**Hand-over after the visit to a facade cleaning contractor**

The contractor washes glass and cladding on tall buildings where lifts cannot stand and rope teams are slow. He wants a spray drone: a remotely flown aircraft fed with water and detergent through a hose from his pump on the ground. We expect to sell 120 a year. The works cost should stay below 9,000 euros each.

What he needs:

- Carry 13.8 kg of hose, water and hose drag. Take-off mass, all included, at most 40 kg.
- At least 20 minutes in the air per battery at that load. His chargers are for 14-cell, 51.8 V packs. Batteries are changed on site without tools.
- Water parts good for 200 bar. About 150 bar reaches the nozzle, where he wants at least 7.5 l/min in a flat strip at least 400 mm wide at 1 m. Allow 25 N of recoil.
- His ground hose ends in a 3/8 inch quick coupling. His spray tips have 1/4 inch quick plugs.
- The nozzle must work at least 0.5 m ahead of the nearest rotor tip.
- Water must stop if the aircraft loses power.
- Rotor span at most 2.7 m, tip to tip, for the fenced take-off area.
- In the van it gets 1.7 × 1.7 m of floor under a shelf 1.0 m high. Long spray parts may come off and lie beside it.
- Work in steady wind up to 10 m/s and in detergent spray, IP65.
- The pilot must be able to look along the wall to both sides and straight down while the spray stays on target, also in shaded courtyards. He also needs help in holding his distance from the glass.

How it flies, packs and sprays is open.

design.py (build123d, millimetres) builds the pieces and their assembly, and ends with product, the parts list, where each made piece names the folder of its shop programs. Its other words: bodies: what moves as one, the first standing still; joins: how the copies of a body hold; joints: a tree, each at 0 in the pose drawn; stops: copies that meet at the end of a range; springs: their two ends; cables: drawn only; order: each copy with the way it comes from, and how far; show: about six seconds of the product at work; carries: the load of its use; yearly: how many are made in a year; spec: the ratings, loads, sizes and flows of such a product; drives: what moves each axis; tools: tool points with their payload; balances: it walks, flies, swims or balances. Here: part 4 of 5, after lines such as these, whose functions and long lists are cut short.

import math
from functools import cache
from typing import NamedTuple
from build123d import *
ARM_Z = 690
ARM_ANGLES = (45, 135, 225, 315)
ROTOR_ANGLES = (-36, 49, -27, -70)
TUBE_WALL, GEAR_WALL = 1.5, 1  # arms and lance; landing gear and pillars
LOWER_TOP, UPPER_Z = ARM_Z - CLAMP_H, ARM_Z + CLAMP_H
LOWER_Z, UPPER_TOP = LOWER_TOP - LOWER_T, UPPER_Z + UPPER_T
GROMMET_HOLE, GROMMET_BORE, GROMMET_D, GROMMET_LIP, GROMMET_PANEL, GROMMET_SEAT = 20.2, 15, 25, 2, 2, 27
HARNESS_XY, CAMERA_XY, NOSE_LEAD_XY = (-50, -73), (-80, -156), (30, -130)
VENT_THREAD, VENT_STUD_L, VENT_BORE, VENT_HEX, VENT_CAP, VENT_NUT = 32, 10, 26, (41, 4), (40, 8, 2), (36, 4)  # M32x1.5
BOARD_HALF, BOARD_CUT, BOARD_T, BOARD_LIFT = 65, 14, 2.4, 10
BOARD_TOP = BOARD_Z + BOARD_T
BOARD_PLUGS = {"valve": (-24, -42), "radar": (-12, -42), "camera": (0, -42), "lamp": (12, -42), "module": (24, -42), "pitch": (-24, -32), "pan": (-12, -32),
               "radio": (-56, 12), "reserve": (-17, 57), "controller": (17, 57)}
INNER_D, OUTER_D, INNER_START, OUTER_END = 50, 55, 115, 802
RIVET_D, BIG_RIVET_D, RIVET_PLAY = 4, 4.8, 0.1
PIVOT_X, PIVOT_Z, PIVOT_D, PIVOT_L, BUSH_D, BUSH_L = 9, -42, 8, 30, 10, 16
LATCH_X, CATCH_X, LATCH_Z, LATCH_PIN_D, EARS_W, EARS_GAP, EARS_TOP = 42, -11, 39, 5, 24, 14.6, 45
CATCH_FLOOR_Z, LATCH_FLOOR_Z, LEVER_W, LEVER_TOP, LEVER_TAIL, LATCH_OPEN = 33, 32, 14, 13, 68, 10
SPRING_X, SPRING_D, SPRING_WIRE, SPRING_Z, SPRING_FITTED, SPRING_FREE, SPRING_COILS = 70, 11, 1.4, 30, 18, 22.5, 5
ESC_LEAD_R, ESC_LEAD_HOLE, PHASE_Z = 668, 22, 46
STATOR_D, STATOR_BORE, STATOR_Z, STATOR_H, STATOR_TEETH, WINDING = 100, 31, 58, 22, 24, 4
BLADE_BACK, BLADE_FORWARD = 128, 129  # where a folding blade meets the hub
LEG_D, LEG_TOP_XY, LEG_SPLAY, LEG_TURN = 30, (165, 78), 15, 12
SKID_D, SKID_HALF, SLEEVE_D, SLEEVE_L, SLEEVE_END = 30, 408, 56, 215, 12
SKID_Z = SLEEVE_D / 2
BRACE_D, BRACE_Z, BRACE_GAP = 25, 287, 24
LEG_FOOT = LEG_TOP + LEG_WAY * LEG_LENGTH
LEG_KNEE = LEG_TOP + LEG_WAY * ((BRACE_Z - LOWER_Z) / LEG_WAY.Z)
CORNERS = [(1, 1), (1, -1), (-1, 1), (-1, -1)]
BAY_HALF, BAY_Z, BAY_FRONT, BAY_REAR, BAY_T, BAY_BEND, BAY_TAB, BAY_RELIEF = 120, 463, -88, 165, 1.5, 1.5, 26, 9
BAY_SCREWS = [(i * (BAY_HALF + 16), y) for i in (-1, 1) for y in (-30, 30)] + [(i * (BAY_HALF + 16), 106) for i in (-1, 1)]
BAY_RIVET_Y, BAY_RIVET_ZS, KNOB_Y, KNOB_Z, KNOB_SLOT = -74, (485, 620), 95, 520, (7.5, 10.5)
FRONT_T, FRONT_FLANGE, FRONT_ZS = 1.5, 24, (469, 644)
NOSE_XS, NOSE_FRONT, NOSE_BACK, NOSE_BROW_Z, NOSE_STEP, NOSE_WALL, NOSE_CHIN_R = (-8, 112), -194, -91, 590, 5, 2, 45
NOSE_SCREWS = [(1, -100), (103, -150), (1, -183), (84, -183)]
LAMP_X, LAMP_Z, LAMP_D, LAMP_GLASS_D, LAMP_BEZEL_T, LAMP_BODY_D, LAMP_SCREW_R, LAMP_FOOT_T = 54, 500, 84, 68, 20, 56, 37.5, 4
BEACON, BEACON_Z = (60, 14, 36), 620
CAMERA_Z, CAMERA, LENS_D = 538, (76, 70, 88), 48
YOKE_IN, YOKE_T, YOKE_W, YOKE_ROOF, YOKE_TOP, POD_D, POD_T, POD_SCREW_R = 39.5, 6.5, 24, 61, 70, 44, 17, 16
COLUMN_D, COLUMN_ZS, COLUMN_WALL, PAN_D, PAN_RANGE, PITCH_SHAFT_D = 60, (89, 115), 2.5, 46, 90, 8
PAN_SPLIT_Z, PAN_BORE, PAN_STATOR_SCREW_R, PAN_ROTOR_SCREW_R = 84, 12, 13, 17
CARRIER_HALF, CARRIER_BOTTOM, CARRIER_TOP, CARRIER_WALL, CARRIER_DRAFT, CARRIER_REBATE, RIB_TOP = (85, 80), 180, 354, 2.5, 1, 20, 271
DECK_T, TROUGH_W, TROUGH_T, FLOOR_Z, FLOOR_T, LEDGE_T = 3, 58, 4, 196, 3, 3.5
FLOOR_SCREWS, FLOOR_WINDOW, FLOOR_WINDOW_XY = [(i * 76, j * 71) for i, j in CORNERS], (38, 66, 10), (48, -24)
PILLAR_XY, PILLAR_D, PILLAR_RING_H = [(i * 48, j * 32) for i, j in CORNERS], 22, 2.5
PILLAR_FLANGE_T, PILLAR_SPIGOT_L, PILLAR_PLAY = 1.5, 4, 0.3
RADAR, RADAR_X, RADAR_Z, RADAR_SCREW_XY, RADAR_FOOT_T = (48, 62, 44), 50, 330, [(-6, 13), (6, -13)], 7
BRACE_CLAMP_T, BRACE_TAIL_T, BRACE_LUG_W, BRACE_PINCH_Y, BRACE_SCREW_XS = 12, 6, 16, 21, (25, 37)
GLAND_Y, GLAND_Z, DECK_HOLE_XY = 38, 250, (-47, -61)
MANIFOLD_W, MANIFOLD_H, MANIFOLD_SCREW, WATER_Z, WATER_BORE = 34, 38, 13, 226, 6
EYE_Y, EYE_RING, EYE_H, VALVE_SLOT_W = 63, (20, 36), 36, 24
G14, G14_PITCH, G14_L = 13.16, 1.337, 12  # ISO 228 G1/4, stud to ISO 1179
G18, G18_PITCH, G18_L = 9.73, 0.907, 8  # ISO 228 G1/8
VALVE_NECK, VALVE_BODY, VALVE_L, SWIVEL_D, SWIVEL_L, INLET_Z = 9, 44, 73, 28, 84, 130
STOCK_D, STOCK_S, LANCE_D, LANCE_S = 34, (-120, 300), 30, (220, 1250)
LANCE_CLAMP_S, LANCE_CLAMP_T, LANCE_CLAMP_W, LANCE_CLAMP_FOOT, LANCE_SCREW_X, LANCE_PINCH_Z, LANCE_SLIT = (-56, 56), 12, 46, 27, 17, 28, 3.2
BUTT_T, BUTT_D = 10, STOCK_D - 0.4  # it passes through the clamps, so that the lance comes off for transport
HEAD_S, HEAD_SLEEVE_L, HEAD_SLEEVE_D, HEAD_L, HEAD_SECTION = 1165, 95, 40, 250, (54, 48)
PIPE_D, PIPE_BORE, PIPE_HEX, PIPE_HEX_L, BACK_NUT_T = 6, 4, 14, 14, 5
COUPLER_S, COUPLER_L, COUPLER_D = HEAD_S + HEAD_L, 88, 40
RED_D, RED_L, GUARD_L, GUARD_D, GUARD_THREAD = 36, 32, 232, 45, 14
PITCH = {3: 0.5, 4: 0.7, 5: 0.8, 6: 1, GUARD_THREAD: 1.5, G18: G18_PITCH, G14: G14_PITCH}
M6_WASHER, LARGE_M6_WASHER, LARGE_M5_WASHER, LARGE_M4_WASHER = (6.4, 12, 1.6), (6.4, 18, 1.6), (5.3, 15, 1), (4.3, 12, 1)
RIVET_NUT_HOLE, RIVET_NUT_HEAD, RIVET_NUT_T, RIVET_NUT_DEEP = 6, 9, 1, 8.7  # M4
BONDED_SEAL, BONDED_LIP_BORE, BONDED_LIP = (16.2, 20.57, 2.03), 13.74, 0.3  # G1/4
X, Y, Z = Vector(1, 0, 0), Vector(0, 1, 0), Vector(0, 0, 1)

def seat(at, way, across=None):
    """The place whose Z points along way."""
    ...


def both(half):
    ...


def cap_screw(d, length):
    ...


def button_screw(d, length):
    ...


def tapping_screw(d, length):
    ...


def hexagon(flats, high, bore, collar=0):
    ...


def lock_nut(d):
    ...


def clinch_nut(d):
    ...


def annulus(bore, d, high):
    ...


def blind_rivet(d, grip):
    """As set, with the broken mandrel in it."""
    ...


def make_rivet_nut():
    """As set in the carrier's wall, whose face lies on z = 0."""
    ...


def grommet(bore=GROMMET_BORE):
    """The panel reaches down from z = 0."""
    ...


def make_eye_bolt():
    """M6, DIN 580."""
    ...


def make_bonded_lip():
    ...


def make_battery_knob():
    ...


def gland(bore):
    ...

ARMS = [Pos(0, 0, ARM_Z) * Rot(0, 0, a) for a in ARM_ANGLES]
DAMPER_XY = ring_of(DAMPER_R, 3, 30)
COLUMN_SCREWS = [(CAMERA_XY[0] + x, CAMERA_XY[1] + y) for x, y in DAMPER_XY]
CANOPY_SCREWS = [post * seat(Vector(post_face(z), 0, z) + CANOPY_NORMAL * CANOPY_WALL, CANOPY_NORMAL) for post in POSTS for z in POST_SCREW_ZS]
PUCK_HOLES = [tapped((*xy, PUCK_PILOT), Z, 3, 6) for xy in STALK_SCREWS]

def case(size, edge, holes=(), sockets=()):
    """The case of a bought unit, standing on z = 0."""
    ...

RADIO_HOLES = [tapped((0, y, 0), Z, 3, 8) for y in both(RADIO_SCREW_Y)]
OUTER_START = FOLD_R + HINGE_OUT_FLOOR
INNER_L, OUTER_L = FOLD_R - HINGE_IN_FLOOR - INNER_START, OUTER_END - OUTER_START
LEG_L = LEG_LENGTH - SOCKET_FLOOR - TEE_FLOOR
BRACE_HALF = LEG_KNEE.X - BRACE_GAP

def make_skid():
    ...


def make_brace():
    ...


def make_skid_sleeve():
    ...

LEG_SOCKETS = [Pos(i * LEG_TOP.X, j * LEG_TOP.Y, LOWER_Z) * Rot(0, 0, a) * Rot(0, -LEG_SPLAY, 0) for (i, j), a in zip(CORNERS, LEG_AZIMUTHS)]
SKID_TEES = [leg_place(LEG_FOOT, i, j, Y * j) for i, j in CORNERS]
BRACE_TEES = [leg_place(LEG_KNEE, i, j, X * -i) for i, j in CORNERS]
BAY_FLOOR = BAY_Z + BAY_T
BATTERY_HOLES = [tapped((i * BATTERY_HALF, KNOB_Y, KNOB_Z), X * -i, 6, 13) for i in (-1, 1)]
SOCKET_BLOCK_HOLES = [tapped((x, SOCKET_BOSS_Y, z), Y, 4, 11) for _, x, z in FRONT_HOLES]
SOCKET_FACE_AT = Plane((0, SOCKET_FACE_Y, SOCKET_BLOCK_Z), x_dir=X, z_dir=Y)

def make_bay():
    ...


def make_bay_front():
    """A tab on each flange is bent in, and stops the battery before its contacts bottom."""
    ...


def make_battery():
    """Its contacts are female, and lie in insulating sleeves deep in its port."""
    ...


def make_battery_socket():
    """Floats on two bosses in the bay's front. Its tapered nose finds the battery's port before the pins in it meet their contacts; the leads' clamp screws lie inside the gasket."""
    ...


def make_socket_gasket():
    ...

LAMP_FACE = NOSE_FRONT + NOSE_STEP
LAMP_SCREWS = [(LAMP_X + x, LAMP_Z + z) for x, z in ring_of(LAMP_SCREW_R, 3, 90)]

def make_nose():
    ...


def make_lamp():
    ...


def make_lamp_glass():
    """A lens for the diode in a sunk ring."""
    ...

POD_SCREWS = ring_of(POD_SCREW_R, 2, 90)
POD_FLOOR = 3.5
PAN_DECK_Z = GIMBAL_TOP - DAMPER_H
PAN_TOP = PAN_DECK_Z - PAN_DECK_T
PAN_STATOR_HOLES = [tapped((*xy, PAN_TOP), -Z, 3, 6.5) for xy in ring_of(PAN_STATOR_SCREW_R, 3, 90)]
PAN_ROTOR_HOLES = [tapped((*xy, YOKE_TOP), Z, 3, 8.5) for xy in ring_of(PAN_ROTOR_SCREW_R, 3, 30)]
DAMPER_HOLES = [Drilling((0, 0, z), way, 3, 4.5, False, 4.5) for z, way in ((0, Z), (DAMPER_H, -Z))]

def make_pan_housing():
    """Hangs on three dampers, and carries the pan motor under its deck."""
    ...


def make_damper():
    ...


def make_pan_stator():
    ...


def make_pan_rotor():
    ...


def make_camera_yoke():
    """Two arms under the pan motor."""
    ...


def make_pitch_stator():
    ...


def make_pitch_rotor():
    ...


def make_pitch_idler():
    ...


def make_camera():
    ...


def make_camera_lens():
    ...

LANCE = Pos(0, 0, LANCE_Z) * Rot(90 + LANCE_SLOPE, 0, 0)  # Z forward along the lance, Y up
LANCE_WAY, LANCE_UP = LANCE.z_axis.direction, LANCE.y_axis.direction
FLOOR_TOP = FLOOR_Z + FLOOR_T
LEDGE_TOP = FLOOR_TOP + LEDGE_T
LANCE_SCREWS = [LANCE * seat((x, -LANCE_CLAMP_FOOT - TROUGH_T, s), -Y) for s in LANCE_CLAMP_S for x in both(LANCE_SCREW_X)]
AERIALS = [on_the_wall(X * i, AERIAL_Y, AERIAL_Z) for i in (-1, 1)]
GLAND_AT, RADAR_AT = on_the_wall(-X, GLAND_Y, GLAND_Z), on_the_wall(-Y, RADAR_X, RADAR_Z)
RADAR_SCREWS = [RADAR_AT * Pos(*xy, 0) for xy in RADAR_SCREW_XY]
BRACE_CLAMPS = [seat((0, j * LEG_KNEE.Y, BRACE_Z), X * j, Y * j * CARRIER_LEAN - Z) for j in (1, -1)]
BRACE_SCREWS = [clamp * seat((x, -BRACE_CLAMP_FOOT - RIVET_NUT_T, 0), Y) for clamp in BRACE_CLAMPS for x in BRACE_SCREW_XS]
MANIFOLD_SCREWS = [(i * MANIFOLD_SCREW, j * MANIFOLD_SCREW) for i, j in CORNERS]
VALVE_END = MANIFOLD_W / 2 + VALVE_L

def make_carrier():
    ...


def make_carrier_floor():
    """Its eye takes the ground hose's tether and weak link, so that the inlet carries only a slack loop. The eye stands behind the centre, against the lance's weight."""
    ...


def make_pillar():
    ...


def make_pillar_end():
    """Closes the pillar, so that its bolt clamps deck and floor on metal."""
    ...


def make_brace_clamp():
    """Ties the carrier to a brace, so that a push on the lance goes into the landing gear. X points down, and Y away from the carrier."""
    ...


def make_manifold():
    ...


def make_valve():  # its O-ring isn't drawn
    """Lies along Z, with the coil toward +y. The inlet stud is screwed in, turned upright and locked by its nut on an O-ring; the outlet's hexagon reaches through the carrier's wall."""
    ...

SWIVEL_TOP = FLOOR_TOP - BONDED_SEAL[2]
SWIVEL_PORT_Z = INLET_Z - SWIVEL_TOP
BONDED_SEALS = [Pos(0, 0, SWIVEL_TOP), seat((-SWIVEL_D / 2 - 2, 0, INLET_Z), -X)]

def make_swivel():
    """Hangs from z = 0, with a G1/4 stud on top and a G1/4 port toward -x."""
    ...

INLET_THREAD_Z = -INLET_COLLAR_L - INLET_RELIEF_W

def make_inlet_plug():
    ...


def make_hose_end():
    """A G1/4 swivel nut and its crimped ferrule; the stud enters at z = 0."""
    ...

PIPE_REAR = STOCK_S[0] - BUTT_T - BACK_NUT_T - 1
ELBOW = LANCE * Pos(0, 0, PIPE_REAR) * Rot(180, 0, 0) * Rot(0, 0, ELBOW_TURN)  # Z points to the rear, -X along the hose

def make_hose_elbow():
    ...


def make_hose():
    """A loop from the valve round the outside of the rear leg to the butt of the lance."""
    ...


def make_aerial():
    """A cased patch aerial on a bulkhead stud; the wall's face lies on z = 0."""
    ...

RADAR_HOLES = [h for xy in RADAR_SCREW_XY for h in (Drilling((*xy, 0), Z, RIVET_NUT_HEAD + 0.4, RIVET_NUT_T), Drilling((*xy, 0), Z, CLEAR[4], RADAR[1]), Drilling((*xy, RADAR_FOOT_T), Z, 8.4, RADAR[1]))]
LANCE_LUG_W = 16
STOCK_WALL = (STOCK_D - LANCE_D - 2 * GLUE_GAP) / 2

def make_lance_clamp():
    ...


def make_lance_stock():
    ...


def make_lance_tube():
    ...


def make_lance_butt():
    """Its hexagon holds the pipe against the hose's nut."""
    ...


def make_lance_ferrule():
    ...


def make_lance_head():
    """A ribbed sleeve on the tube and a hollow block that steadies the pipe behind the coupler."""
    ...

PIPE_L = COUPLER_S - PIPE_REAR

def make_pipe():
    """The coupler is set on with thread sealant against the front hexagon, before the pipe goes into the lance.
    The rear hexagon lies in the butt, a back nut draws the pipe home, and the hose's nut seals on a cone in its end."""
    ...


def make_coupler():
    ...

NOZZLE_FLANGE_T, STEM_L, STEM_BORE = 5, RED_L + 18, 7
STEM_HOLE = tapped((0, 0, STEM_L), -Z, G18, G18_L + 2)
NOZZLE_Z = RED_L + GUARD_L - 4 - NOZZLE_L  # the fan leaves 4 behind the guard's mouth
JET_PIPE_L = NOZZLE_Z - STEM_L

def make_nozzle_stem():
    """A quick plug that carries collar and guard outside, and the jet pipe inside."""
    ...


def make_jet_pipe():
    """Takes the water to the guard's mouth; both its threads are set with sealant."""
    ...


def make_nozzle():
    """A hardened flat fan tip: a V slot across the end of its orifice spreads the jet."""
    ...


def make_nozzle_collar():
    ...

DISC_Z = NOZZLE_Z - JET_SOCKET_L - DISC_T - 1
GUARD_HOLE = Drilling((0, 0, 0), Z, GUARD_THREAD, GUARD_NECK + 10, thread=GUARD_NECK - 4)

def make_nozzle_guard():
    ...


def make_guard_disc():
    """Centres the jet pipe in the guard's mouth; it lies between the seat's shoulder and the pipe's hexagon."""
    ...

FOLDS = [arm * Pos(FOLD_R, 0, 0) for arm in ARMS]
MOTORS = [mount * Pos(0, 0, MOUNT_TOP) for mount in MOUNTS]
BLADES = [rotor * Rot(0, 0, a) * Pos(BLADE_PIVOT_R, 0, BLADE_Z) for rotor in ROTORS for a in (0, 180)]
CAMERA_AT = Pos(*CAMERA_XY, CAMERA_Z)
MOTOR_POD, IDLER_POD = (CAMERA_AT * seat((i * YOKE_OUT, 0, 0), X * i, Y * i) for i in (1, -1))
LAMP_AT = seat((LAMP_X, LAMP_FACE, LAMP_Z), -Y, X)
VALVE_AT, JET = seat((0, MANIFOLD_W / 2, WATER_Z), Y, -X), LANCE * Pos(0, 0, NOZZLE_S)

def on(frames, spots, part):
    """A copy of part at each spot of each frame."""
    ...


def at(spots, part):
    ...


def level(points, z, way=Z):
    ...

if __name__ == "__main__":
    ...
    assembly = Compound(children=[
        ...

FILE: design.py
        *at([seat((tee.position.X, -SKID_HALF, SKID_Z), Y, tee.x_axis.direction) for tee in SKID_TEES[::2]], make_skid()),  # Skid
        *at([seat((i * LEG_FOOT.X, j * (SKID_HALF + SLEEVE_END - SLEEVE_L), SKID_Z), Y * j) for i, j in CORNERS], make_skid_sleeve()),  # Skid sleeve
        *at([seat((-BRACE_HALF, j * LEG_KNEE.Y, BRACE_Z), X) for j in (1, -1)], make_brace()),  # Brace
        Pos() * make_bay(),  # Bay-1
        Pos() * make_bay_front(),  # Bay front-1
        *at([seat((i * BAY_HALF, BAY_RIVET_Y, z), X * i) for i in (-1, 1) for z in BAY_RIVET_ZS], blind_rivet(RIVET_D, BAY_T + FRONT_T)),  # Bay rivet
        *at(level(BAY_SCREWS, LOWER_Z - BAY_T, -Z), clinch_nut(4)),  # Tab nut
        *at(level(PILLAR_XY, BAY_FLOOR), clinch_nut(6)),  # Floor nut
        *at(level(BAY_SCREWS, LOWER_TOP), button_screw(4, 8)),  # Bay screw
        Pos(*HARNESS_XY, BAY_Z + (BAY_T + GROMMET_PANEL) / 2) * grommet(),  # Bay grommet-1
        Pos() * make_battery_socket(),  # Battery socket-1
        SOCKET_FACE_AT.location * make_socket_gasket(),  # Socket gasket-1
        *at([seat(h.at, -Y) for h in SOCKET_BLOCK_HOLES], annulus(*LARGE_M4_WASHER)),  # Battery socket washer
        *at([seat(h.at, -Y) * Pos(0, 0, LARGE_M4_WASHER[2]) for h in SOCKET_BLOCK_HOLES], button_screw(4, 10)),  # Battery socket screw
        Pos() * make_battery(),  # Battery-1
        *at([seat((i * BAY_HALF, KNOB_Y, KNOB_Z), X * i) for i in (-1, 1)], make_battery_knob()),  # Battery knob
        Pos() * make_nose(),  # Nose-1
        *at(level(NOSE_SCREWS, LOWER_TOP), tapping_screw(4.2, 16)),  # Nose screw
        LAMP_AT * make_lamp(),  # Lamp-1
        LAMP_AT * Pos(0, 0, LAMP_BEZEL_T - 6) * make_lamp_glass(),  # Lamp glass-1
        *at([seat((x, LAMP_FACE - LAMP_FOOT_T, z), -Y) for x, z in LAMP_SCREWS], tapping_screw(2.9, 13)),  # Lamp screw
        seat((LAMP_X - 10, NOSE_FRONT + NOSE_WALL, BEACON_Z - 4), Y, X) * case((BEACON[0], BEACON[2], BEACON[1]), 1.5, sockets=[Pos(-12, 0, BEACON[1])]),  # Identification module-1
        *on([CAMERA_AT], level(DAMPER_XY, PAN_DECK_Z), make_damper()),  # Damper
        *at(level(COLUMN_SCREWS, LOWER_TOP), button_screw(3, 6)),  # Upper damper screw
        *on([CAMERA_AT], level(DAMPER_XY, PAN_TOP, -Z), button_screw(3, 6)),  # Lower damper screw
        CAMERA_AT * make_pan_housing(),  # Pan housing-1
        CAMERA_AT * make_pan_stator(),  # Pan stator-1
        CAMERA_AT * make_pan_rotor(),  # Pan rotor-1
        *on([CAMERA_AT], level([h.at[:2] for h in PAN_STATOR_HOLES], PAN_DECK_Z), button_screw(3, 8)),  # Pan screw
        CAMERA_AT * make_camera_yoke(),  # Camera yoke-1
        *on([CAMERA_AT], level([h.at[:2] for h in PAN_ROTOR_HOLES], YOKE_ROOF, -Z), button_screw(3, 16)),  # Yoke screw
        MOTOR_POD * make_pitch_stator(),  # Pitch stator-1
        MOTOR_POD * make_pitch_rotor(),  # Pitch rotor-1
        IDLER_POD * make_pitch_idler(),  # Pitch idler-1
        *on([MOTOR_POD, IDLER_POD], level(POD_SCREWS, POD_FLOOR), tapping_screw(2.9, 9.5)),  # Pod screw
        CAMERA_AT * make_camera(),  # Camera-1
        CAMERA_AT * seat((0, 4 - CAMERA[1] / 2, 0), -Y) * make_camera_lens(),  # Camera lens-1
        Pos() * make_carrier(),  # Carrier-1
        Pos(*DECK_HOLE_XY, CARRIER_TOP - DECK_T + GROMMET_PANEL) * grommet(),  # Carrier grommet-1
        *at(level(PILLAR_XY, CARRIER_TOP + PILLAR_FLANGE_T), make_pillar()),  # Pillar
        *at(level(PILLAR_XY, CARRIER_TOP + PILLAR_FLANGE_T) + level(PILLAR_XY, BAY_Z - PILLAR_FLANGE_T, -Z), make_pillar_end()),  # Pillar end
        *at(level(PILLAR_XY, CARRIER_TOP - DECK_T, -Z), annulus(*LARGE_M6_WASHER)),  # Pillar washer
        *at(level(PILLAR_XY, CARRIER_TOP - DECK_T - LARGE_M6_WASHER[2], -Z), cap_screw(6, 120)),  # Pillar bolt
        *at(BRACE_CLAMPS, make_brace_clamp()),  # Brace clamp
        *on(BRACE_CLAMPS, [seat((BRACE_LUG_W / 2, BRACE_PINCH_Y, 0), X)], cap_screw(4, 16)),  # Brace pinch screw
        *at(BRACE_SCREWS + RADAR_SCREWS, make_rivet_nut()),  # Rivet nut
        *on(BRACE_SCREWS, [Pos(0, 0, RIVET_NUT_T + BRACE_TAIL_T)], button_screw(4, 16)),  # Brace clamp screw
        Pos(0, 0, FLOOR_Z) * make_carrier_floor(),  # Carrier floor-1
        *at(level(FLOOR_SCREWS, FLOOR_Z, -Z), button_screw(4, 16)),  # Floor screw
        *at(level(FLOOR_SCREWS, LEDGE_TOP), lock_nut(4)),  # Ledge nut
        seat((0, EYE_Y, FLOOR_Z), -Z, X) * make_eye_bolt(),  # Hose eye-1
        Pos(0, EYE_Y, FLOOR_TOP) * lock_nut(6),  # Eye nut-1
        Pos(0, 0, FLOOR_TOP) * make_manifold(),  # Manifold-1
        *at(level(MANIFOLD_SCREWS, FLOOR_Z, -Z), button_screw(4, 12)),  # Manifold screw
        *at(BONDED_SEALS, annulus(*BONDED_SEAL)),  # Bonded seal ring
        *at(BONDED_SEALS, make_bonded_lip()),  # Bonded seal lip
        Pos(0, 0, SWIVEL_TOP) * make_swivel(),  # Swivel-1
        BONDED_SEALS[1] * Pos(0, 0, BONDED_SEAL[2]) * make_inlet_plug(),  # Inlet plug-1
        VALVE_AT * make_valve(),  # Valve-1
        seat((0, VALVE_END, WATER_Z), Y) * make_hose_end(),  # Hose end-1
        Pos() * make_hose(),  # Hose-1
        ELBOW * make_hose_elbow(),  # Hose elbow-1
        *at(AERIALS, make_aerial()),  # Aerial
        *on(AERIALS, [seat((0, 0, -CARRIER_WALL), -Z)], hexagon(17, 4, 12)),  # Aerial nut
        GLAND_AT * gland(8),  # Gland-1
        GLAND_AT * seat((0, 0, -CARRIER_WALL), -Z) * hexagon(19, 2.8, 16),  # Gland nut-1
        RADAR_AT * case((RADAR[0], RADAR[2], RADAR[1]), 4, RADAR_HOLES),  # Radar-1
        *on(RADAR_SCREWS, [Pos(0, 0, RADAR_FOOT_T)], button_screw(4, 16)),  # Radar screw
        *on([LANCE], [Pos(0, 0, s) for s in LANCE_CLAMP_S], make_lance_clamp()),  # Lance clamp
        *at(LANCE_SCREWS, annulus(*LARGE_M5_WASHER)),  # Lance clamp washer
        *on(LANCE_SCREWS, [Pos(0, 0, LARGE_M5_WASHER[2])], cap_screw(5, 12)),  # Lance clamp screw
        *on([LANCE], [seat((LANCE_LUG_W / 2, LANCE_PINCH_Z, s), X) for s in LANCE_CLAMP_S], cap_screw(4, 16)),  # Lance pinch screw
        LANCE * Pos(0, 0, STOCK_S[0]) * make_lance_stock(),  # Lance stock-1
        LANCE * Pos(0, 0, STOCK_S[0]) * make_lance_butt(),  # Lance butt-1
        LANCE * Pos(0, 0, STOCK_S[1]) * make_lance_ferrule(),  # Lance ferrule-1
        LANCE * Pos(0, 0, LANCE_S[0]) * make_lance_tube(),  # Lance tube-1
        LANCE * Pos(0, 0, HEAD_S) * make_lance_head(),  # Lance head-1
        LANCE * Pos(0, 0, PIPE_REAR) * make_pipe(),  # Pressure pipe-1
        LANCE * Pos(0, 0, STOCK_S[0] - BUTT_T - BACK_NUT_T) * hexagon(19, BACK_NUT_T, G14),  # Back nut-1
        LANCE * Pos(0, 0, COUPLER_S) * make_coupler(),  # Tip coupler-1
        JET * make_nozzle_stem(),  # Nozzle stem-1
        JET * make_nozzle_collar(),  # Nozzle collar-1
        JET * Pos(0, 0, RED_L) * make_nozzle_guard(),  # Nozzle guard-1
        JET * Pos(0, 0, DISC_Z) * make_guard_disc(),  # Guard disc-1
        JET * Pos(0, 0, STEM_L) * make_jet_pipe(),  # Jet pipe-1
        JET * Pos(0, 0, NOZZLE_Z) * make_nozzle(),  # Nozzle-1
    ])


# ---- Product

BLACK_ALU, CARBON, NYLON_BLACK = "#202022 anodised", "#1c1c1e plastic", "#262628 plastic"
LAMINATE = "phenolic laminate"
BLADE_COMPOUND = "PA6-GF30"
ALU, SHEET_ALU = "aluminium 6061-T6", "aluminium 5052-H32"
FRAME_PLATE = ALU
CARBON_DENSITY = 1.55  # g/cm3


def made(name, material, finish, **more):
    return {name: {"folder": name.lower().replace(" ", "_"), "material": material, "finish": finish, **more}}


def standard(size, *names, finish="stainless steel"):
    """Screws, nuts and pins are stainless, A4, for the detergent spray."""
    return {name: {"bought": size, "finish": finish} for name in names}


def locked(size, *names):
    """Screws that clamp a thin metal plate stretch too little to keep their preload."""
    return standard(f"{size} with thread lock patch", *names)


def unit(name, what, material, finish, grams, threads=(), **more):
    return {name: {"bought": what, "material": material, "finish": finish, "grams": grams, **({"threads": list(threads)} if threads else {}), **more}}


def thread(d, start, end, male=False, pitch=None):
    """A thread between two points, or two heights on Z."""
    ends = [list(p) if hasattr(p, "__iter__") else [0, 0, p] for p in (start, end)]
    return {"male": male, "d": d, "pitch": pitch or PITCH[d], "from": ends[0], "to": ends[1]}


def threads_of(holes):
    return [thread(h.d, h.at, Vector(h.at) + h.way * h.thread) for h in holes]


def rivet(name, size, grip, grams):
    """Stainless, which carbon tube doesn't corrode."""
    return unit(name, f"blind rivet {size}, dome, stainless A4, grip {grip}", "stainless steel 316", "stainless steel", grams, set=True)


def shoulder(name, length, grams):
    return unit(name, f"shoulder screw 8 x {length}, M6, ISO 7379, stainless A4", "stainless steel 316", "stainless steel", grams, [thread(6, -2.6, -11, True)])


def carbon_tube(name, d, wall, length):  # under the twill most fibres run lengthwise
    """Stock tube, which its supplier cuts to length, drills and deburrs.
    Its clear coat, and epoxy on its cut ends and in its holes, keep the fibres off the aluminium fittings and the leads."""
    what = f"roll-wrapped carbon fibre tube {d} x {d - 2 * wall:g} x {length:.0f}, 3K twill, clear-coated, 70 GPa and 600 MPa lengthwise"
    return unit(name, what, "carbon fibre epoxy laminate", CARBON, round(math.pi * (d - wall) * wall * length * CARBON_DENSITY / 1000))


FRAMELESS = "frameless outrunner motor 100 x 22, 110 rpm/V, 58.8 V, 69 A in the propeller's wash, 100 A peak"
PITCH_MOTOR = "brushless gimbal motor 44 x 18 with encoder and driver, 12 V 4 W, IP65"
PAN_MOTOR = "brushless hollow-shaft gimbal motor 46 x 32 with encoder and driver, 12 V 4 W, IP65"
PUCK = "satellite receiver and compass 5 V 1 W, IP67"
LAMP = "LED work lamp 12 V 10 W, IP67"
FPV = "pilot's camera 12 V 4 W, IP67"
HOSE = "high-pressure hose assembly DN6, G1/4 straight and elbow, 900 mm, 400 bar"
PANEL_NUT = "thin panel nut M16x1.5, hexagon 19, 2.8 thick, brass"
SEAL_G14 = "bonded seal G 1/4, 13.74 x 20.57 x 2.03, nitrile, 400 bar"
GROMMET = "rubber grommet for a 20 mm hole, 20 x 15, 2 mm panel"
LEAD_SEAL = "split sealing grommet for a 20 mm hole, 2 mm panel, IP67, leads"
FINE_16 = dict(pitch=1.5)

PIECES = {
    **made("Lower plate", FRAME_PLATE, BLACK_ALU), **made("Upper plate", FRAME_PLATE, BLACK_ALU), **made("Canopy seal", "foam", "black foam"),
    **made("Root saddle", ALU, BLACK_ALU), **made("Root cap", ALU, BLACK_ALU), **made("Frame post", ALU, BLACK_ALU),
    **made("Power board", "FR4", "black"), **made("Controller pad", "foam", "grey foam"), **made("Canopy", "ASA", "#eceef2 plastic"),
    **made("Stalk", ALU, BLACK_ALU), **made("Stalk washer", "acetal (POM)", NYLON_BLACK),
    **carbon_tube("Inner tube", INNER_D, TUBE_WALL, INNER_L), **carbon_tube("Outer tube", OUTER_D, TUBE_WALL, OUTER_L), **made("Root collar", "PA6-GF30", NYLON_BLACK),
    **made("Inner hinge", ALU, BLACK_ALU), **made("Outer hinge", ALU, BLACK_ALU), **made("Latch lever", ALU, BLACK_ALU),
    **made("Latch spring", "stainless steel 304", "stainless steel"), **made("Motor mount", ALU, BLACK_ALU), **made("Pedestal", ALU, BLACK_ALU),
    **made("Motor base", ALU, BLACK_ALU), **made("Motor shaft", "stainless steel 303", "stainless steel"), **made("Retainer", "stainless steel 303", "stainless steel"),
    **made("Bell", ALU, BLACK_ALU), **made("Hub", ALU, BLACK_ALU), **made("Hub cap", ALU, BLACK_ALU),
    **made("Left blade", BLADE_COMPOUND, "#38383b plastic"), **made("Right blade", BLADE_COMPOUND, "#38383b plastic"),
    **made("Leg socket", ALU, BLACK_ALU), **carbon_tube("Leg", LEG_D, GEAR_WALL, LEG_L),
    **carbon_tube("Skid", SKID_D, GEAR_WALL, 2 * SKID_HALF), **carbon_tube("Brace", BRACE_D, GEAR_WALL, 2 * BRACE_HALF),
    **made("Right skid shell", "PA6-GF30", NYLON_BLACK), **made("Left skid shell", "PA6-GF30", NYLON_BLACK),
    **made("Right brace shell", "PA6-GF30", NYLON_BLACK), **made("Left brace shell", "PA6-GF30", NYLON_BLACK), **made("Skid sleeve", "foam", "#2e2e30 foam"),
    **made("Bay", SHEET_ALU, BLACK_ALU), **made("Bay front", SHEET_ALU, BLACK_ALU), **made("Nose", "PA12", NYLON_BLACK),
    **made("Pan housing", "acetal (POM)", NYLON_BLACK), **made("Camera yoke", "PA12", NYLON_BLACK), **made("Pitch idler", "acetal (POM)", NYLON_BLACK),
    **made("Carrier", "ASA", NYLON_BLACK), **made("Carrier floor", SHEET_ALU, BLACK_ALU), **made("Pillar", ALU, BLACK_ALU), **made("Manifold", ALU, BLACK_ALU),
    **made("Inlet plug", "brass C360", "brass", threads=[thread(G14, -G14_L, INLET_THREAD_Z, True)]),
    **made("Lance clamp", ALU, BLACK_ALU), **carbon_tube("Lance stock", STOCK_D, STOCK_WALL, STOCK_S[1] - STOCK_S[0]), **carbon_tube("Lance tube", LANCE_D, TUBE_WALL, LANCE_S[1] - LANCE_S[0]),
    **made("Lance butt", ALU, BLACK_ALU), **made("Lance ferrule", ALU, BLACK_ALU), **made("Lance head", "PA12", NYLON_BLACK),
    **made("Nozzle stem", "stainless steel 303", "stainless steel", threads=[thread(GUARD_THREAD, RED_L, STEM_L, True), *threads_of([STEM_HOLE])]), **made("Guard disc", "acetal (POM)", "#1c1c1e plastic"),
    **made("Nozzle collar", "acetal (POM)", "#d01818 plastic"), **made("Nozzle guard", "acetal (POM)", "#1c1c1e plastic", threads=threads_of([GUARD_HOLE])),
    **made("Pillar end", ALU, BLACK_ALU), **made("Brace clamp", ALU, BLACK_ALU), **made("Controller tray", LAMINATE, CARBON),
    **made("Arm seal", "foam", "black foam"), **made("Lead holder", "foam", "black foam"), **made("Socket gasket", "foam", "black foam"),
    **standard("ISO7380 M3x6", "Board screw", "Upper damper screw", "Lower damper screw"), **locked("ISO7380 M3x8", "Standoff screw", "Radio screw"), **standard("ISO7380 M3x8", "Pan screw"), **standard("ISO7380 M3x16", "Yoke screw"),
    **locked("ISO7380 M4x8", "Bay screw"), **locked("ISO7380 M4x10", "Lower post screw", "Upper post screw"), **standard("ISO7380 M4x10", "Battery socket screw", "Tray screw", "Canopy screw"),
    **locked("ISO7380 M4x12", "Saddle screw", "Manifold screw"), **standard("ISO7380 M4x16", "Brace clamp screw", "Radar screw", "Floor screw"), **standard("ISO7380 M4x30", "Hub screw"),
    **locked("ISO7380 M5x12", "Retainer screw", "Socket screw"), **locked("ISO7380 M5x16", "Shaft screw"), **standard("ISO4762 M3x40", "Stalk screw"),
    **standard("ISO4762 M4x12", "Controller screw"), **standard("ISO4762 M4x16", "Mount screw", "Hinge screw", "Tee screw", "Brace pinch screw", "Lance pinch screw"), **standard("ISO4762 M4x40", "Motor screw", "Leg bolt"),
    **standard("ISO4762 M4x45", "Clamp screw"), **standard("ISO4762 M5x12", "Lance clamp screw"), **standard("ISO4762 M6x120", "Pillar bolt"),
    **standard("TAPPING 4.2x16", "Nose screw"), **standard("TAPPING 2.9x9.5", "Pod screw"), **standard("TAPPING 2.9x13", "Lamp screw"),
    **standard("ISO10511 M4", "Leg nut", "Tee nut", "Tray nut", "Ledge nut"), **standard("ISO7040 M6", "Fold nut", "Blade nut", "Eye nut"), **standard("ISO7089 M6", "Fold nut washer", "Blade nut washer"),
    **standard("CLINCH M4", "Tab nut"), **standard("CLINCH M6", "Floor nut"),
    **standard("ISO2338 5x24", "Catch pin", "Latch pin"), **standard("ISO2338 4x10", "Clamp dowel"), **standard("ISO2338 3x6", "Mount dowel"), **standard("ISO2338 2x6", "Key dowel"),
    **standard("BEARING 6902", "Bearing outer ring", "Bearing inner ring"),  # sealed, stainless, clearance C3
    **standard("GLAND M16", "Gland", "Lead gland", finish="black plastic"),
    **rivet("Collar rivet", "4 x 8", "2.5 to 4.5", 1.3), **rivet("Hinge rivet", "4 x 8", "2.5 to 4.5", 1.3), **rivet("Outer hinge rivet", "4 x 8", "2.5 to 4.5", 1.3), **rivet("Bay rivet", "4 x 8", "2.5 to 4.5", 1.3),

    **rivet("Mount rivet", "4.8 x 8", "2 to 4", 2.1), **shoulder("Fold bolt", PIVOT_L, 19), **shoulder("Blade bolt", 20, 15.1),
    **unit("Rivet nut", "blind rivet nut M4, flat head, sheet 0.5-3, stainless A4", "stainless steel 316", "stainless steel", 1.4, [thread(4, 4.5 - RIVET_NUT_DEEP, -RIVET_NUT_DEEP)], set=True),
    **unit("Hose eye", "eye bolt M6, 75 kg, stainless A2", "stainless steel 304", "stainless steel", 45, [thread(6, 0, -13, True)]),
    **unit("Back nut", "back nut G1/4, hexagon 19, 5 thick, stainless", "stainless steel 316", "stainless steel", 7, [thread(G14, 0, BACK_NUT_T)]),
    **unit("Fold bush", "plain bush 8 x 10 x 16, bronze", "phosphor bronze", "bronze", 4),
    **unit("Friction washer", "friction washer 10.2 x 18 x 1.5, clutch lining", "phenolic friction lining", "dark grey plastic", 0.5),
    **unit("Disc spring", "disc spring DIN 2093 A, 16 x 8.2 x 0.9, 1010 N, stainless", "stainless spring steel", "stainless steel", 1.05),  # 1.25 high when free
    **unit("Phase bush", "flanged plain bush 16 x 18 x 12, flange 24, plastic", "filled pa6 with solid lubricant", "dark grey plastic", 1.22),
    **unit("Wave washer", "wave spring washer for bearing 6001, 27.6 x 23 x 0.3, 40 N", "spring steel", "bright steel", 0.43, flexible=True),
    **unit("Blade washer", "ptfe washer M8, 8.4 x 16 x 1.6", "ptfe", "white plastic", 0.5),
    **unit("Lock washer", "pair of wedge-locking washers M5, 5.4 x 9 x 2.2, stainless", "stainless steel 316", "stainless steel", 0.7),
    **unit("Frame grommet", f"{LEAD_SEAL} 4 x 3", "EPDM rubber", "black rubber", 3, flexible=True), **unit("Nose grommet", f"{LEAD_SEAL} 2 x 3", "EPDM rubber", "black rubber", 3, flexible=True),
    **unit("Damper", "silicone gel mount 12 x 12, M3 in both ends, 4 N/mm", "silicone", "black rubber", 2.5, threads_of(DAMPER_HOLES)),
    **unit("Bay grommet", GROMMET, "rubber", "black rubber", 2, flexible=True),
    **unit("Carrier grommet", GROMMET, "rubber", "black rubber", 2, flexible=True), **unit("Phase grommet", GROMMET, "rubber", "black rubber", 2, flexible=True),
    **unit("Bonded seal ring", SEAL_G14, "zinc steel", "zinc steel", 2), **unit("Bonded seal lip", SEAL_G14, "rubber", "black", 0.15),
    **unit("Stalk seal", "flat sealing washer 20 x 40 x 1.5, EPDM", "EPDM rubber", "black rubber", 2),
    **unit("Pillar washer", "large washer ISO7093 M6, 18 x 1.6, stainless A4", "stainless steel 316", "stainless steel", 2.8),
    **unit("Lance clamp washer", "large washer ISO7093 M5, 15 x 1, stainless A4", "stainless steel 316", "stainless steel", 1.21),
    **unit("Battery socket washer", "large washer ISO7093 M4, 12 x 1, stainless A4", "stainless steel 316", "stainless steel", 0.8),
    **unit("Standoff", "hexagon standoff M3 x 10, female-female, 5.5 across flats, brass", "brass", "brass", 1.8, [thread(3, 0, BOARD_LIFT)]),
    **unit("Lead gland nut", PANEL_NUT, "brass", "nickel", 3.1, [thread(16, 0, 2.8, **FINE_16)]),
    **unit("Gland nut", PANEL_NUT, "brass", "nickel", 3.1, [thread(16, 0, 2.8, **FINE_16)]),
    **unit("Canopy vent", "screw-in pressure-equalising vent M32x1.5 with ePTFE membrane and O-ring, 16 l/min at 12 mbar, IP67", "PC", "black plastic", 12, [thread(VENT_THREAD, 0, -VENT_STUD_L, True, 1.5)]),
    **unit("Vent nut", "thin panel nut M32x1.5, hexagon 36, 4 thick, brass", "brass", "nickel", 11, [thread(VENT_THREAD, 0, VENT_NUT[1], pitch=1.5)]),
    **unit("Aerial nut", "thin panel nut M12x1, hexagon 17, 4 thick, brass", "brass", "nickel", 5, [thread(12, 0, 4, pitch=1)]),
    **unit("Battery knob", "star knob 32, M6x12 stud, DIN 6336", "pa6, glass-filled", "black plastic", 14, [thread(6, 0, -12, True)]),
    **unit("Arm plug", "ribbed round tube end plug 55 x 1.5", "LDPE", "black plastic", 10),
    **unit("Stator", FRAMELESS, "electrical steel and copper on an aluminium spider", "copper", 487), **unit("Magnet ring", FRAMELESS, "steel and neodymium magnets", "nickel", 212),
    **unit("Motor controller", "field-oriented motor controller, 14 cells, 200 A peak, potted, IP65", "aluminium", BLACK_ALU, 170),
    **unit("Flight controller", "flight controller with inertial unit, barometer and two supply inputs, 5 V 3 W", "aluminium", "dark grey paint", 110),
    **unit("Radio", "control and video radio 12 V 5 W", "aluminium", "dark grey paint", 75, threads_of(RADIO_HOLES)),
    **unit("Puck base", PUCK, "ASA", "black plastic", 50, threads_of(PUCK_HOLES)), **unit("Puck", PUCK, "ASA", "#eceef2 plastic", 90),
    **unit("Battery", "lithium battery pack 14S 51.8 V 46 Ah, 138 A continuous, 276 A for 10 s, with protection board, thermistor, 300 A fuse and switch, IP65", "PC", "#2a2a2c plastic", 8380, threads_of(BATTERY_HOLES)),  # the 10 s rating is assumed
    **unit("Battery socket", "floating anti-spark battery connector 60 V, 200 A continuous, 400 A for 10 s, with sealed screw clamps for 25 mm2, IP65 when mated", "PA6-GF30 V0", "#d8a018 plastic", 130, threads_of(SOCKET_BLOCK_HOLES)),
    **unit("Lamp", LAMP, "aluminium", BLACK_ALU, 150), **unit("Lamp glass", LAMP, "PC", "#f8f8f4 plastic", 20),
    **unit("Identification module", "remote identification module 12 V 0.5 W, self-adhesive, IP65", "ABS", "black plastic", 25),
    **unit("Pan stator", PAN_MOTOR, "aluminium", "#2a2a2d paint", 55, threads_of(PAN_STATOR_HOLES)), **unit("Pan rotor", PAN_MOTOR, "aluminium", "#2a2a2d paint", 45, threads_of(PAN_ROTOR_HOLES)),
    **unit("Pitch stator", PITCH_MOTOR, "aluminium", "#3a3a3d paint", 45), **unit("Pitch rotor", PITCH_MOTOR, "steel", "bright steel", 25),
    **unit("Camera", FPV, "aluminium", "#48484c paint", 190), **unit("Camera lens", FPV, "glass", "#0c0c0e plastic", 30),
    **unit("Aerial", "patch aerial 2.4 GHz with M12 bulkhead stud, IP65", "ASA", NYLON_BLACK, 55, [thread(12, 0, -9, True, 1)]),
    **unit("Radar", "forward distance radar 12 V 2.5 W, IP67", "PBT-GF30", NYLON_BLACK, 100),
    **unit("Valve", "high-pressure solenoid valve G1/4 with adjustable stud, lock nut and O-ring, ISO 1179-3, 250 bar, 12 V 8 W, normally shut, IP65", "brass", "brass", 370,
           [thread(G14, -G14_L, 0, True), thread(G14, VALVE_L, VALVE_L + G14_L, True)]),
    **unit("Swivel", "high-pressure swivel elbow G1/4, 275 bar", "aluminium", BLACK_ALU, 110, [thread(G14, 0, G14_L, True), thread(G14, (-SWIVEL_D / 2 - 2, 0, SWIVEL_PORT_Z), (G14_L - SWIVEL_D / 2, 0, SWIVEL_PORT_Z))]),
    **unit("Hose end", HOSE, "stainless steel", "black paint", 45, [thread(G14, 0, G14_L)]), **unit("Hose elbow", HOSE, "stainless steel", "black paint", 70, [thread(G14, 0, G14_L)]),
    **unit("Hose", HOSE, "rubber with wire braid", "black rubber", 130, flexible=True),
    **unit("Pressure pipe", "stainless lance pipe 6 x 1 x 1575, G1/4 and hexagon 14 at both ends, 300 bar", "stainless steel 304", "stainless steel", 255,
           [thread(G14, -G14_L, BACK_NUT_T + 2, True), thread(G14, PIPE_L, PIPE_L + G14_L, True)]),
    **unit("Jet pipe", "stainless lance pipe 6 x 1 x 204, G1/8 male and female, 300 bar", "stainless steel 304", "stainless steel", 42, [thread(G18, -G18_L, 0, True), thread(G18, JET_PIPE_L - G18_L - 1, JET_PIPE_L)]),
    **unit("Nozzle", "flat fan nozzle 25 degrees, size 03, G1/8, hardened stainless, 275 bar", "stainless steel 420", "stainless steel", 14, [thread(G18, -G18_L, 0, True)]),
    **unit("Tip coupler", "1/4 inch quick coupler with locking balls and O-ring, G1/4, 275 bar", "brass", "brass", 320, [thread(G14, 0, G14_L + 1)]),
}


def of(piece, k, each=1):
    """The copies of a piece that belong to arm, leg or side k, counted from 0."""
    return [f"{piece}-{k * each + n + 1}" for n in range(each)]


def one(piece, k=0):
    return f"{piece}-{k + 1}"


def put(copies, way=Z, travel=40):
    return {"put": [copies] if isinstance(copies, str) else copies, "from": list(way), "travel": travel}


def group(name, first, *steps):
    return {"group": name, "steps": [{"put": [first]}, *steps]}


def each_side(copies, way, travel=30):
    """Copies that come in turn from -way and from +way."""
    return [put(copies[0::2], -way, travel), put(copies[1::2], way, travel)]


def point(place, x=0, y=0, z=0):
    return (place * Pos(x, y, z)).position


FOUR = range(4)
OUT, ACROSS = [arm.x_axis.direction for arm in ARMS], [arm.y_axis.direction for arm in ARMS]
SPIN = (1, -1, 1, -1)
BLADE_NAMES = [*of("Left blade", 0, 2), *of("Right blade", 0, 2), *of("Left blade", 1, 2), *of("Right blade", 1, 2)]
BLADE_SWING = (-BLADE_BACK, BLADE_FORWARD)
STOWED = [(a - rest) % 180 - 90 for a, rest in zip(ARM_ANGLES, ROTOR_ANGLES)]  # turns each propeller across its arm
ON_ARM = {"Outer hinge": 1, "Fold bolt": 1, "Disc spring": 2, "Fold nut washer": 1, "Fold nut": 1, "Hinge screw": 2, "Outer hinge rivet": 2, "Latch pin": 1, "Latch spring": 1,
          "Outer tube": 1, "Arm plug": 1, "Motor mount": 1, "Mount screw": 3, "Mount rivet": 6, "Mount dowel": 1,
          "Motor controller": 1, "Controller screw": 2, "Pedestal": 1, "Phase grommet": 1, "Motor base": 1, "Phase bush": 1, "Motor screw": 4, "Stator": 1, "Bearing outer ring": 2, "Wave washer": 1}
# Every screw in a metal thread is set with thread locker. The four hub screws carry the torque; the screws in the shaft's ends carry only thrust.
ON_ROTOR = {"Bearing inner ring": 2, "Motor shaft": 1, "Key dowel": 1, "Retainer": 1, "Retainer screw": 1, "Bell": 1, "Magnet ring": 1, "Hub": 1, "Hub cap": 1, "Hub screw": 4, "Lock washer": 1, "Shaft screw": 1,
            "Blade washer": 4, "Blade bolt": 2, "Blade nut washer": 2, "Blade nut": 2}

BODIES = {"frame": ["Lower plate-1"], "camera": ["Camera-1", "Camera lens-1", "Pitch rotor-1"],
          "yoke": ["Camera yoke-1", "Pan rotor-1", *of("Yoke screw", 0, 3), "Pitch stator-1", "Pitch idler-1", *of("Pod screw", 0, 4)]}
JOINTS = [{"name": "camera pan", "type": "hinge", "on": "frame", "moves": "yoke", "at": point(CAMERA_AT, z=PAN_SPLIT_Z), "axis": Z, "range": both(PAN_RANGE)},
          {"name": "camera pitch", "type": "hinge", "on": "yoke", "moves": "camera", "at": CAMERA_AT.position, "axis": -X, "range": [-90, 25]}]
DRIVES = [{"joint": f"camera {axis.lower()}", "by": [f"{axis} stator-1", f"{axis} rotor-1"], "rated": 0.1, "peak": 0.2, "speed": 90} for axis in ("Pan", "Pitch")]
STOPS, SPRINGS = [], []
JOINS = [["Canopy seal-1", "Lower plate-1", "glue"], ["Controller pad-1", "Controller tray-1", "glue"], ["Flight controller-1", "Controller pad-1", "glue"],
         ["Identification module-1", "Nose-1", "glue"], ["Lamp glass-1", "Lamp-1", "glue"], ["Socket gasket-1", "Battery socket-1", "glue"], ["Guard disc-1", "Nozzle guard-1", "press"],
         *([one("Clamp dowel", 2 * n + m), one(half, n), "press"] for n in range(8) for m, half in enumerate(("Root saddle", "Root cap"))),
         ["Nozzle stem-1", "Tip coupler-1", "snap"],  # a sprung sleeve holds balls in the plug's groove
         *([name, "Lance stock-1", "glue"] for name in ("Lance butt-1", "Lance ferrule-1", "Lance tube-1")), ["Lance head-1", "Lance tube-1", "glue"],
         *([name, "Lance stock-1", "clamp"] for name in of("Lance clamp", 0, 2)), *([one("Brace clamp", n), one("Brace", n), "clamp"] for n in (0, 1)),
         *([name, "Bay-1", "press"] for name in of("Tab nut", 0, 6) + of("Floor nut", 0, 4))]

for k in FOUR:
    arm, rotor, latch, fold = (f"{word} {k + 1}" for word in ("arm", "rotor", "latch", "fold"))
    lever, outer, inner = one("Latch lever", k), one("Outer hinge", k), one("Inner hinge", k)
    BODIES[arm] = [name for piece, count in ON_ARM.items() for name in of(piece, k, count)]
    BODIES[rotor] = [name for piece, count in ON_ROTOR.items() for name in of(piece, k, count)]
    BODIES[latch] = [lever]
    JOINTS += [
        {"name": fold, "type": "hinge", "on": "frame", "moves": arm, "at": point(FOLDS[k], PIVOT_X, 0, PIVOT_Z), "axis": ACROSS[k], "range": [0, 90],
         "after": {latch: LATCH_OPEN, rotor: STOWED[k]}, "holds_by": [one("Friction washer", 2 * k + 1), outer]},
        {"name": latch, "type": "hinge", "on": arm, "moves": latch, "at": point(FOLDS[k], LATCH_X, 0, LATCH_Z), "axis": ACROSS[k], "range": [0, LATCH_OPEN]},
        {"name": rotor, "type": "hinge", "on": arm, "moves": rotor, "at": point(MOTORS[k], z=STATOR_Z), "axis": Z}]
    # 0.087 N m/A. Hovering with the whole payload takes 4.85 N m at 2,480 rpm; the peak gives 190 N of thrust at 3,300 rpm, and draws 68 A from the battery.
    DRIVES.append({"joint": rotor, "by": [one("Stator", k), one("Magnet ring", k)], "rated": 6.0, "peak": 8.7, "speed": 19800})
    STOPS += [{"joint": fold, "at": 0, "between": [outer, inner]}, {"joint": fold, "at": 90, "between": [outer, inner]},
              {"joint": latch, "at": 0, "between": [lever, inner]}, {"joint": latch, "at": LATCH_OPEN, "between": [lever, outer]}]
    SPRINGS.append({"copy": one("Latch spring", k), "from": [arm, point(FOLDS[k], SPRING_X, 0, SPRING_Z)], "to": [latch, point(FOLDS[k], SPRING_X, 0, SPRING_Z + SPRING_FITTED)]})
    for n in (2 * k, 2 * k + 1):
        name, swing = f"blade {n + 1}", sorted(SPIN[k] * a for a in BLADE_SWING)
        BODIES[name] = [BLADE_NAMES[n]]
        JOINTS.append({"name": name, "type": "hinge", "on": rotor, "moves": name, "at": BLADES[n].position, "axis": Z, "range": swing, "holds_by": [one("Blade washer", 2 * n + 1), BLADE_NAMES[n]]})
        STOPS += [{"joint": name, "at": a, "between": [BLADE_NAMES[n], one("Hub", k)]} for a in swing]
    JOINS += [
        *([one(piece, k), one("Inner tube", k), "press"] for piece in ("Arm seal", "Lead holder")), [one("Root collar", k), one("Inner tube", k), "glue"], [inner, one("Inner tube", k), "glue"],
        *([name, inner, "press"] for name in [one("Catch pin", k), one("Fold bush", k)]), [one("Latch pin", k), outer, "press"], [one("Mount dowel", k), one("Motor mount", k), "press"],
        [outer, one("Outer tube", k), "clamp"], [one("Motor mount", k), one("Outer tube", k), "clamp"], [one("Arm plug", k), one("Outer tube", k), "press"],
        [one("Stator", k), one("Motor base", k), "glue"], [one("Magnet ring", k), one("Bell", k), "glue"], [one("Bearing outer ring", 2 * k), one("Motor base", k), "press"],
        *([name, one("Motor shaft", k), how] for name, how in zip(of("Bearing inner ring", k, 2), ("glue", "press"))),
        [one("Phase bush", k), one("Motor base", k), "press"], [one("Key dowel", k), one("Motor shaft", k), "press"], [one("Skid sleeve", k), one("Skid", k // 2), "press"]]


def arm_steps(k):
    out, across = OUT[k], ACROSS[k]
    bearings = [[one("Bearing outer ring", n), one("Bearing inner ring", n)] for n in (2 * k, 2 * k + 1)]
    return [
        group(f"bell {k + 1}", one("Bell", k), put(one("Magnet ring", k), -Z, 50)),
        group(f"shaft {k + 1}", one("Motor shaft", k), put(bearings[1], -Z, 70), put(one("Key dowel", k), Z, 10)),
        group(f"motor {k + 1}", one("Motor base", k), put(one("Phase bush", k), -Z, 20), put(bearings[0], -Z, 20), put(one("Wave washer", k), Z, 20), put(one("Stator", k)),
              put(f"@shaft {k + 1}", Z, 70), put(one("Retainer", k), -Z, 20), put(one("Retainer screw", k), -Z, 20), put(f"@bell {k + 1}", Z, 110)),
        group(f"pedestal {k + 1}", one("Pedestal", k), put(one("Phase grommet", k), -out, 15)),
        group(f"outer arm {k + 1}", one("Outer hinge", k), put(one("Outer tube", k), out, 80), put(of("Hinge screw", k, 2), across), *each_side(of("Outer hinge rivet", k, 2), across),
              put(one("Motor mount", k), out, 110), put(one("Mount dowel", k), Z, 10),
              put(of("Mount screw", k, 3), across, 30), *each_side(of("Mount rivet", k, 6), across), put(one("Arm plug", k), out, 20), put(one("Motor controller", k)),
              *({"put": [name], "path": [list(out * -14), list(across * side)]} for name, side in zip(of("Controller screw", k, 2), both(40))),
              put(f"@pedestal {k + 1}"), put(f"@motor {k + 1}"), put(of("Motor screw", k, 4), -Z, 50),
              put(one("Latch spring", k), Z, 20), put(one("Latch lever", k), Z, 30), put(one("Latch pin", k), across)),
        group(f"whole arm {k + 1}", one("Inner tube", k), put(one("Root collar", k), out, 180), *each_side(of("Collar rivet", k, 2), across), put(one("Inner hinge", k), out, 50),
              put(one("Arm seal", k), -out, 115), put(one("Lead holder", k), -out, 20),
              *each_side(of("Hinge rivet", k, 4), across), put(one("Fold bush", k), across, 20), *each_side(of("Friction washer", k, 2), across, 10), put(f"@outer arm {k + 1}", out),
              *(put(name, across, 10) for name in of("Disc spring", k, 2)), put(one("Fold bolt", k), across, 50), put(one("Fold nut washer", k), -across, 20), put(one("Fold nut", k), -across, 20), put(one("Catch pin", k), across)),
        put(f"@whole arm {k + 1}", Z, 120)]


def propeller_steps(k):
    washers = of("Blade washer", k, 4)
    return [
        group(f"propeller {k + 1}", one("Hub", k), put(washers[0::2], Z, 20), put(BLADE_NAMES[2 * k:2 * k + 2]), put(washers[1::2], Z, 20), put(one("Hub cap", k), Z, 20),
              put(of("Blade bolt", k, 2)), put(of("Blade nut washer", k, 2), -Z, 20), put(of("Blade nut", k, 2), -Z, 20)),
        put(f"@propeller {k + 1}"), put(one("Lock washer", k), Z, 20), put([*of("Hub screw", k, 4), one("Shaft screw", k)])]


def leg_steps(k):
    up, toward_end = SKID_TEES[k].z_axis.direction, Y * CORNERS[k][1]
    skid_x, brace_x, bolt = SKID_TEES[k].x_axis.direction, BRACE_TEES[k].x_axis.direction, LEG_SOCKETS[k].y_axis.direction
    return [put(one("Right skid shell", k), skid_x), put(one("Leg", k), -skid_x), put(one("Left skid shell", k), -skid_x), put(of("Tee screw", k, 4), skid_x, 30), put(of("Tee nut", k, 4), -skid_x, 25),
            put(one("Right brace shell", k), brace_x), put(one("Left brace shell", k), -brace_x), put(of("Tee screw", k + 4, 4), brace_x, 30), put(of("Tee nut", k + 4, 4), -brace_x, 25),
            put(one("Skid sleeve", k), toward_end, 215),
            put(one("Leg socket", k), up, 60), put(one("Leg bolt", k), bolt, 55), put(one("Leg nut", k), -bolt, 15)]


def from_inside(name, place):
    return {"put": [name], "path": [list(place.z_axis.direction * -13), [0, 0, -180]]}


def wall_steps(piece, k, place):
    return [put(one(piece, k), place.z_axis.direction, 20), from_inside(one(f"{piece} nut", k), place)]


ORDER = [
    {"put": ["Lower plate-1"]}, put("Canopy seal-1"), put([*of("Frame grommet", 0, 2), "Nose grommet-1"], Z, 15), put(of("Lead gland", 0, 2), -Z, 15), put(of("Lead gland nut", 0, 2), Z, 15),
    put("Canopy vent-1", -Z, 15), put("Vent nut-1", Z, 15),
    *(step for n in range(8) for step in (group(f"saddle {n + 1}", one("Root saddle", n), put(one("Clamp dowel", 2 * n), -Z, 15)), put(f"@saddle {n + 1}"))), put(of("Saddle screw", 0, 16), -Z, 20),
    put(of("Frame post", 0, 8)), put(of("Lower post screw", 0, 8), -Z, 20), put(of("Standoff", 0, 4)), put(of("Standoff screw", 0, 4), -Z, 20), put("Power board-1"), put(of("Board screw", 0, 4), Z, 20),
    group("bay front", "Bay front-1", put("Battery socket-1", Y), put("Socket gasket-1", Y), put(of("Battery socket washer", 0, 2), -Y, 20), put(of("Battery socket screw", 0, 2), -Y, 20)),
    group("bay", "Bay-1", put(of("Tab nut", 0, 6), -Z, 15), put(of("Floor nut", 0, 4), Z, 15), put("Bay grommet-1", Z, 15), put("@bay front", -Y, 60),
          put(of("Bay rivet", 0, 2), -X, 20), put(of("Bay rivet", 1, 2), X, 20)),
    put("@bay", -Z), put(of("Bay screw", 0, 6), Z, 20),
    group("nose", "Nose-1", put("Identification module-1", Y, 110), put(["Lamp-1", "Lamp glass-1"], -Y, 50), put(of("Lamp screw", 0, 3), -Y, 50)),
    put("@nose", -Z), put(of("Nose screw", 0, 4), Z, 25),
    group("gimbal", "Pan housing-1", put(of("Damper", 0, 3), Z, 20), put(of("Lower damper screw", 0, 3), -Z, 25), put(["Pan stator-1", "Pan rotor-1"], -Z, 20), put(of("Pan screw", 0, 3), Z, 25),
          put("Camera yoke-1", -Z, 20), put(of("Yoke screw", 0, 3), -Z, 20), put(["Camera-1", "Camera lens-1"], -Z, 80), put(["Pitch stator-1", "Pitch rotor-1"], X, 25), put("Pitch idler-1", -X, 25),
          put(of("Pod screw", 0, 2), X, 30), put(of("Pod screw", 1, 2), -X, 30)),
    put("@gimbal", -Z), put(of("Upper damper screw", 0, 3), Z, 25),
    *(group(f"side frame {side + 1}", one("Skid", side), *leg_steps(2 * side), *leg_steps(2 * side + 1)) for side in (0, 1)),
    *(group(f"brace {n + 1}", one("Brace", n), put(one("Brace clamp", n), X, 270)) for n in (0, 1)),
    group("landing gear", "@side frame 1", put("@brace 1", -X, 60), put("@brace 2", -X, 60), put("@side frame 2", -X, 60)),
    put("@landing gear", -Z, 220), put(of("Socket screw", 0, 12), Z, 20),
    group("carrier", "Carrier-1", put("Carrier grommet-1", Z, 15), *wall_steps("Gland", 0, GLAND_AT), *wall_steps("Aerial", 0, AERIALS[0]), *wall_steps("Aerial", 1, AERIALS[1]),
          *(put(one("Rivet nut", n), place.z_axis.direction, 15) for n, place in enumerate(BRACE_SCREWS + RADAR_SCREWS)),
          put(of("Lance clamp", 0, 2), LANCE_UP, 70), *(put(of(f"Lance clamp {piece}", 0, 4), -LANCE_UP, 30) for piece in ("washer", "screw")),
          put(of("Pillar end", 0, 4), Z, 20), put(of("Pillar", 0, 4), Z, 20), put(of("Pillar end", 1, 4), Z, 20)),
    put("@carrier", -Z, 470), put(of("Pillar washer", 0, 4), -Z, 180), put(of("Pillar bolt", 0, 4), -Z, 305),
    *(put(of("Brace clamp screw", n, 2), BRACE_SCREWS[2 * n].z_axis.direction, 25) for n in (0, 1)), put(of("Brace pinch screw", 0, 2), -Z, 30),
    put("Radar-1", RADAR_AT.z_axis.direction, 20), put(of("Radar screw", 0, 2), RADAR_AT.z_axis.direction, 75),
    group("valve", "Manifold-1", put("Valve-1", Y, 20)),
    group("water inlet", "Carrier floor-1", put("Hose eye-1", -Z, 20), put("Eye nut-1", Z, 20), put("@valve"), put(of("Manifold screw", 0, 4), -Z, 20),
          put(["Bonded seal ring-1", "Bonded seal lip-1"], -Z, 20), put("Swivel-1", -Z, 20), put(["Bonded seal ring-2", "Bonded seal lip-2"], -X, 20), put("Inlet plug-1", -X, 20)),
    put("@water inlet", -Z, 110), put(of("Floor screw", 0, 4), -Z, 35), *({"put": [one("Ledge nut", n)], "path": [[0, 0, 12], [40 * i, 0, 0]]} for n, (i, _) in enumerate(CORNERS)),
    group("jet", "Nozzle stem-1", put("Nozzle collar-1", LANCE_WAY, 55), put("Nozzle guard-1", LANCE_WAY, 30), put("Guard disc-1", LANCE_WAY), put("Jet pipe-1", LANCE_WAY, 230), put("Nozzle-1", LANCE_WAY, 30)),
    group("pipe", "Pressure pipe-1", put("Tip coupler-1", LANCE_WAY, 20)),
    group("lance", "Lance stock-1", put("Lance tube-1", LANCE_WAY, 90), put("Lance ferrule-1", LANCE_WAY, 980), put("Lance head-1", LANCE_WAY, 95), put("Lance butt-1", -LANCE_WAY),
          put("@pipe", LANCE_WAY, 1580), put("Back nut-1", -LANCE_WAY, 25), put("@jet", LANCE_WAY, 30)),
    put("@lance", LANCE_WAY, 280), put(of("Lance pinch screw", 0, 2), X, 30), put("Hose end-1", Y, 30), put("Hose elbow-1", -LANCE_WAY, 30),
    {"put": ["Hose-1"], "in_place": "threaded"},
    *(step for k in FOUR for step in arm_steps(k)),
    *(step for n in range(8) for step in (group(f"cap {n + 1}", one("Root cap", n), put(one("Clamp dowel", 2 * n + 1), Z, 15)), put(f"@cap {n + 1}"))),
    group("avionics", "Upper plate-1", put("Controller tray-1"), put(of("Tray screw", 0, 4), Z, 20), put(of("Tray nut", 0, 4), -Z, 15),
          put("Controller pad-1"), put("Flight controller-1"), put("Radio-1"), put(of("Radio screw", 0, 2), -Z, 15)),
    put("@avionics"), put(of("Clamp screw", 0, 16), Z, 55), put(of("Upper post screw", 0, 8), Z, 20),
    group("canopy", "Canopy-1", put("Stalk seal-1", Z, 20), put("Stalk-1", Z, 20), put(["Puck base-1", "Puck-1"], Z, 20), put("Stalk washer-1", -Z, 20), put(of("Stalk screw", 0, 3), -Z, 45)),
    put("@canopy", Z, 130), *(put(of("Canopy screw", n, 4), CANOPY_SCREWS[4 * n].z_axis.direction, 20) for n in FOUR),
    *(step for k in FOUR for step in propeller_steps(k)), put("Battery-1", Y, 240), *each_side(of("Battery knob", 0, 2), X, 15)]


def run(body, corners, bend):
    """Points and directions of a cable that is laid straight between corners and bent round them."""
    corners = [Vector(c) for c in corners]
    ways = [(b - a).normalized() for a, b in zip(corners, corners[1:])]
    through = [[body, corners[0], ways[0]]]
    for corner, before, after in zip(corners[1:], ways, ways[1:]):
        lead = bend * math.tan(math.radians(before.get_angle(after)) / 2)
        through += [[body, corner - before * lead, before], [body, corner + after * lead, after]]
    return [*through, [body, corners[-1], ways[-1]]]


def cable(d, corners, colour="black", body="frame", then=(), bend=None):
    return {"d": d, "finish": f"{colour} rubber", "through": run(body, corners, bend or 3.3 * d) + list(then)}


def arm_lead(k, colour, plug_r, plug_y, d, y, z):
    """From the board through both tubes to the motor controller, with 55 mm of slack in a wave before the fold, which takes up 40."""
    top, start = OUTER_D / 2 + 0.2, BOARD_TOP - ARM_Z
    fixed = [(plug_r, plug_y, start), (plug_r, plug_y, z), (INNER_START, y, z), (140, y, z), *((160 + 34 * n, y, 26 * (-1) ** n) for n in range(6)), (352, y, -12), (380, y, -12)]
    moving = [(OUTER_START + 20, y, -12), (500, y, -12), (560, y, 0), (ESC_LEAD_R, y, 0), (ESC_LEAD_R, y, top)]
    return cable(d, [point(ARMS[k], *p) for p in fixed], colour, then=run(f"arm {k + 1}", [point(ARMS[k], *p) for p in moving], 3.3 * d))


def from_board(plug, high, xy, dx=0, dy=0):
    """Up from a plug of the board, across at height high, and over a grommet."""
    return [(*BOARD_PLUGS[plug], BOARD_TOP), (*BOARD_PLUGS[plug], high), (xy[0] + dx, xy[1] + dy, high)]


def down_the_bay(dx, dy, z):
    return (HARNESS_XY[0] + dx, HARNESS_XY[1] + dy, z)


def into_the_tub(dx, dy, z):
    return [down_the_bay(dx, dy, 430), (DECK_HOLE_XY[0] + dx, DECK_HOLE_XY[1] + dy, 370), (DECK_HOLE_XY[0] + dx, DECK_HOLE_XY[1] + dy, z)]
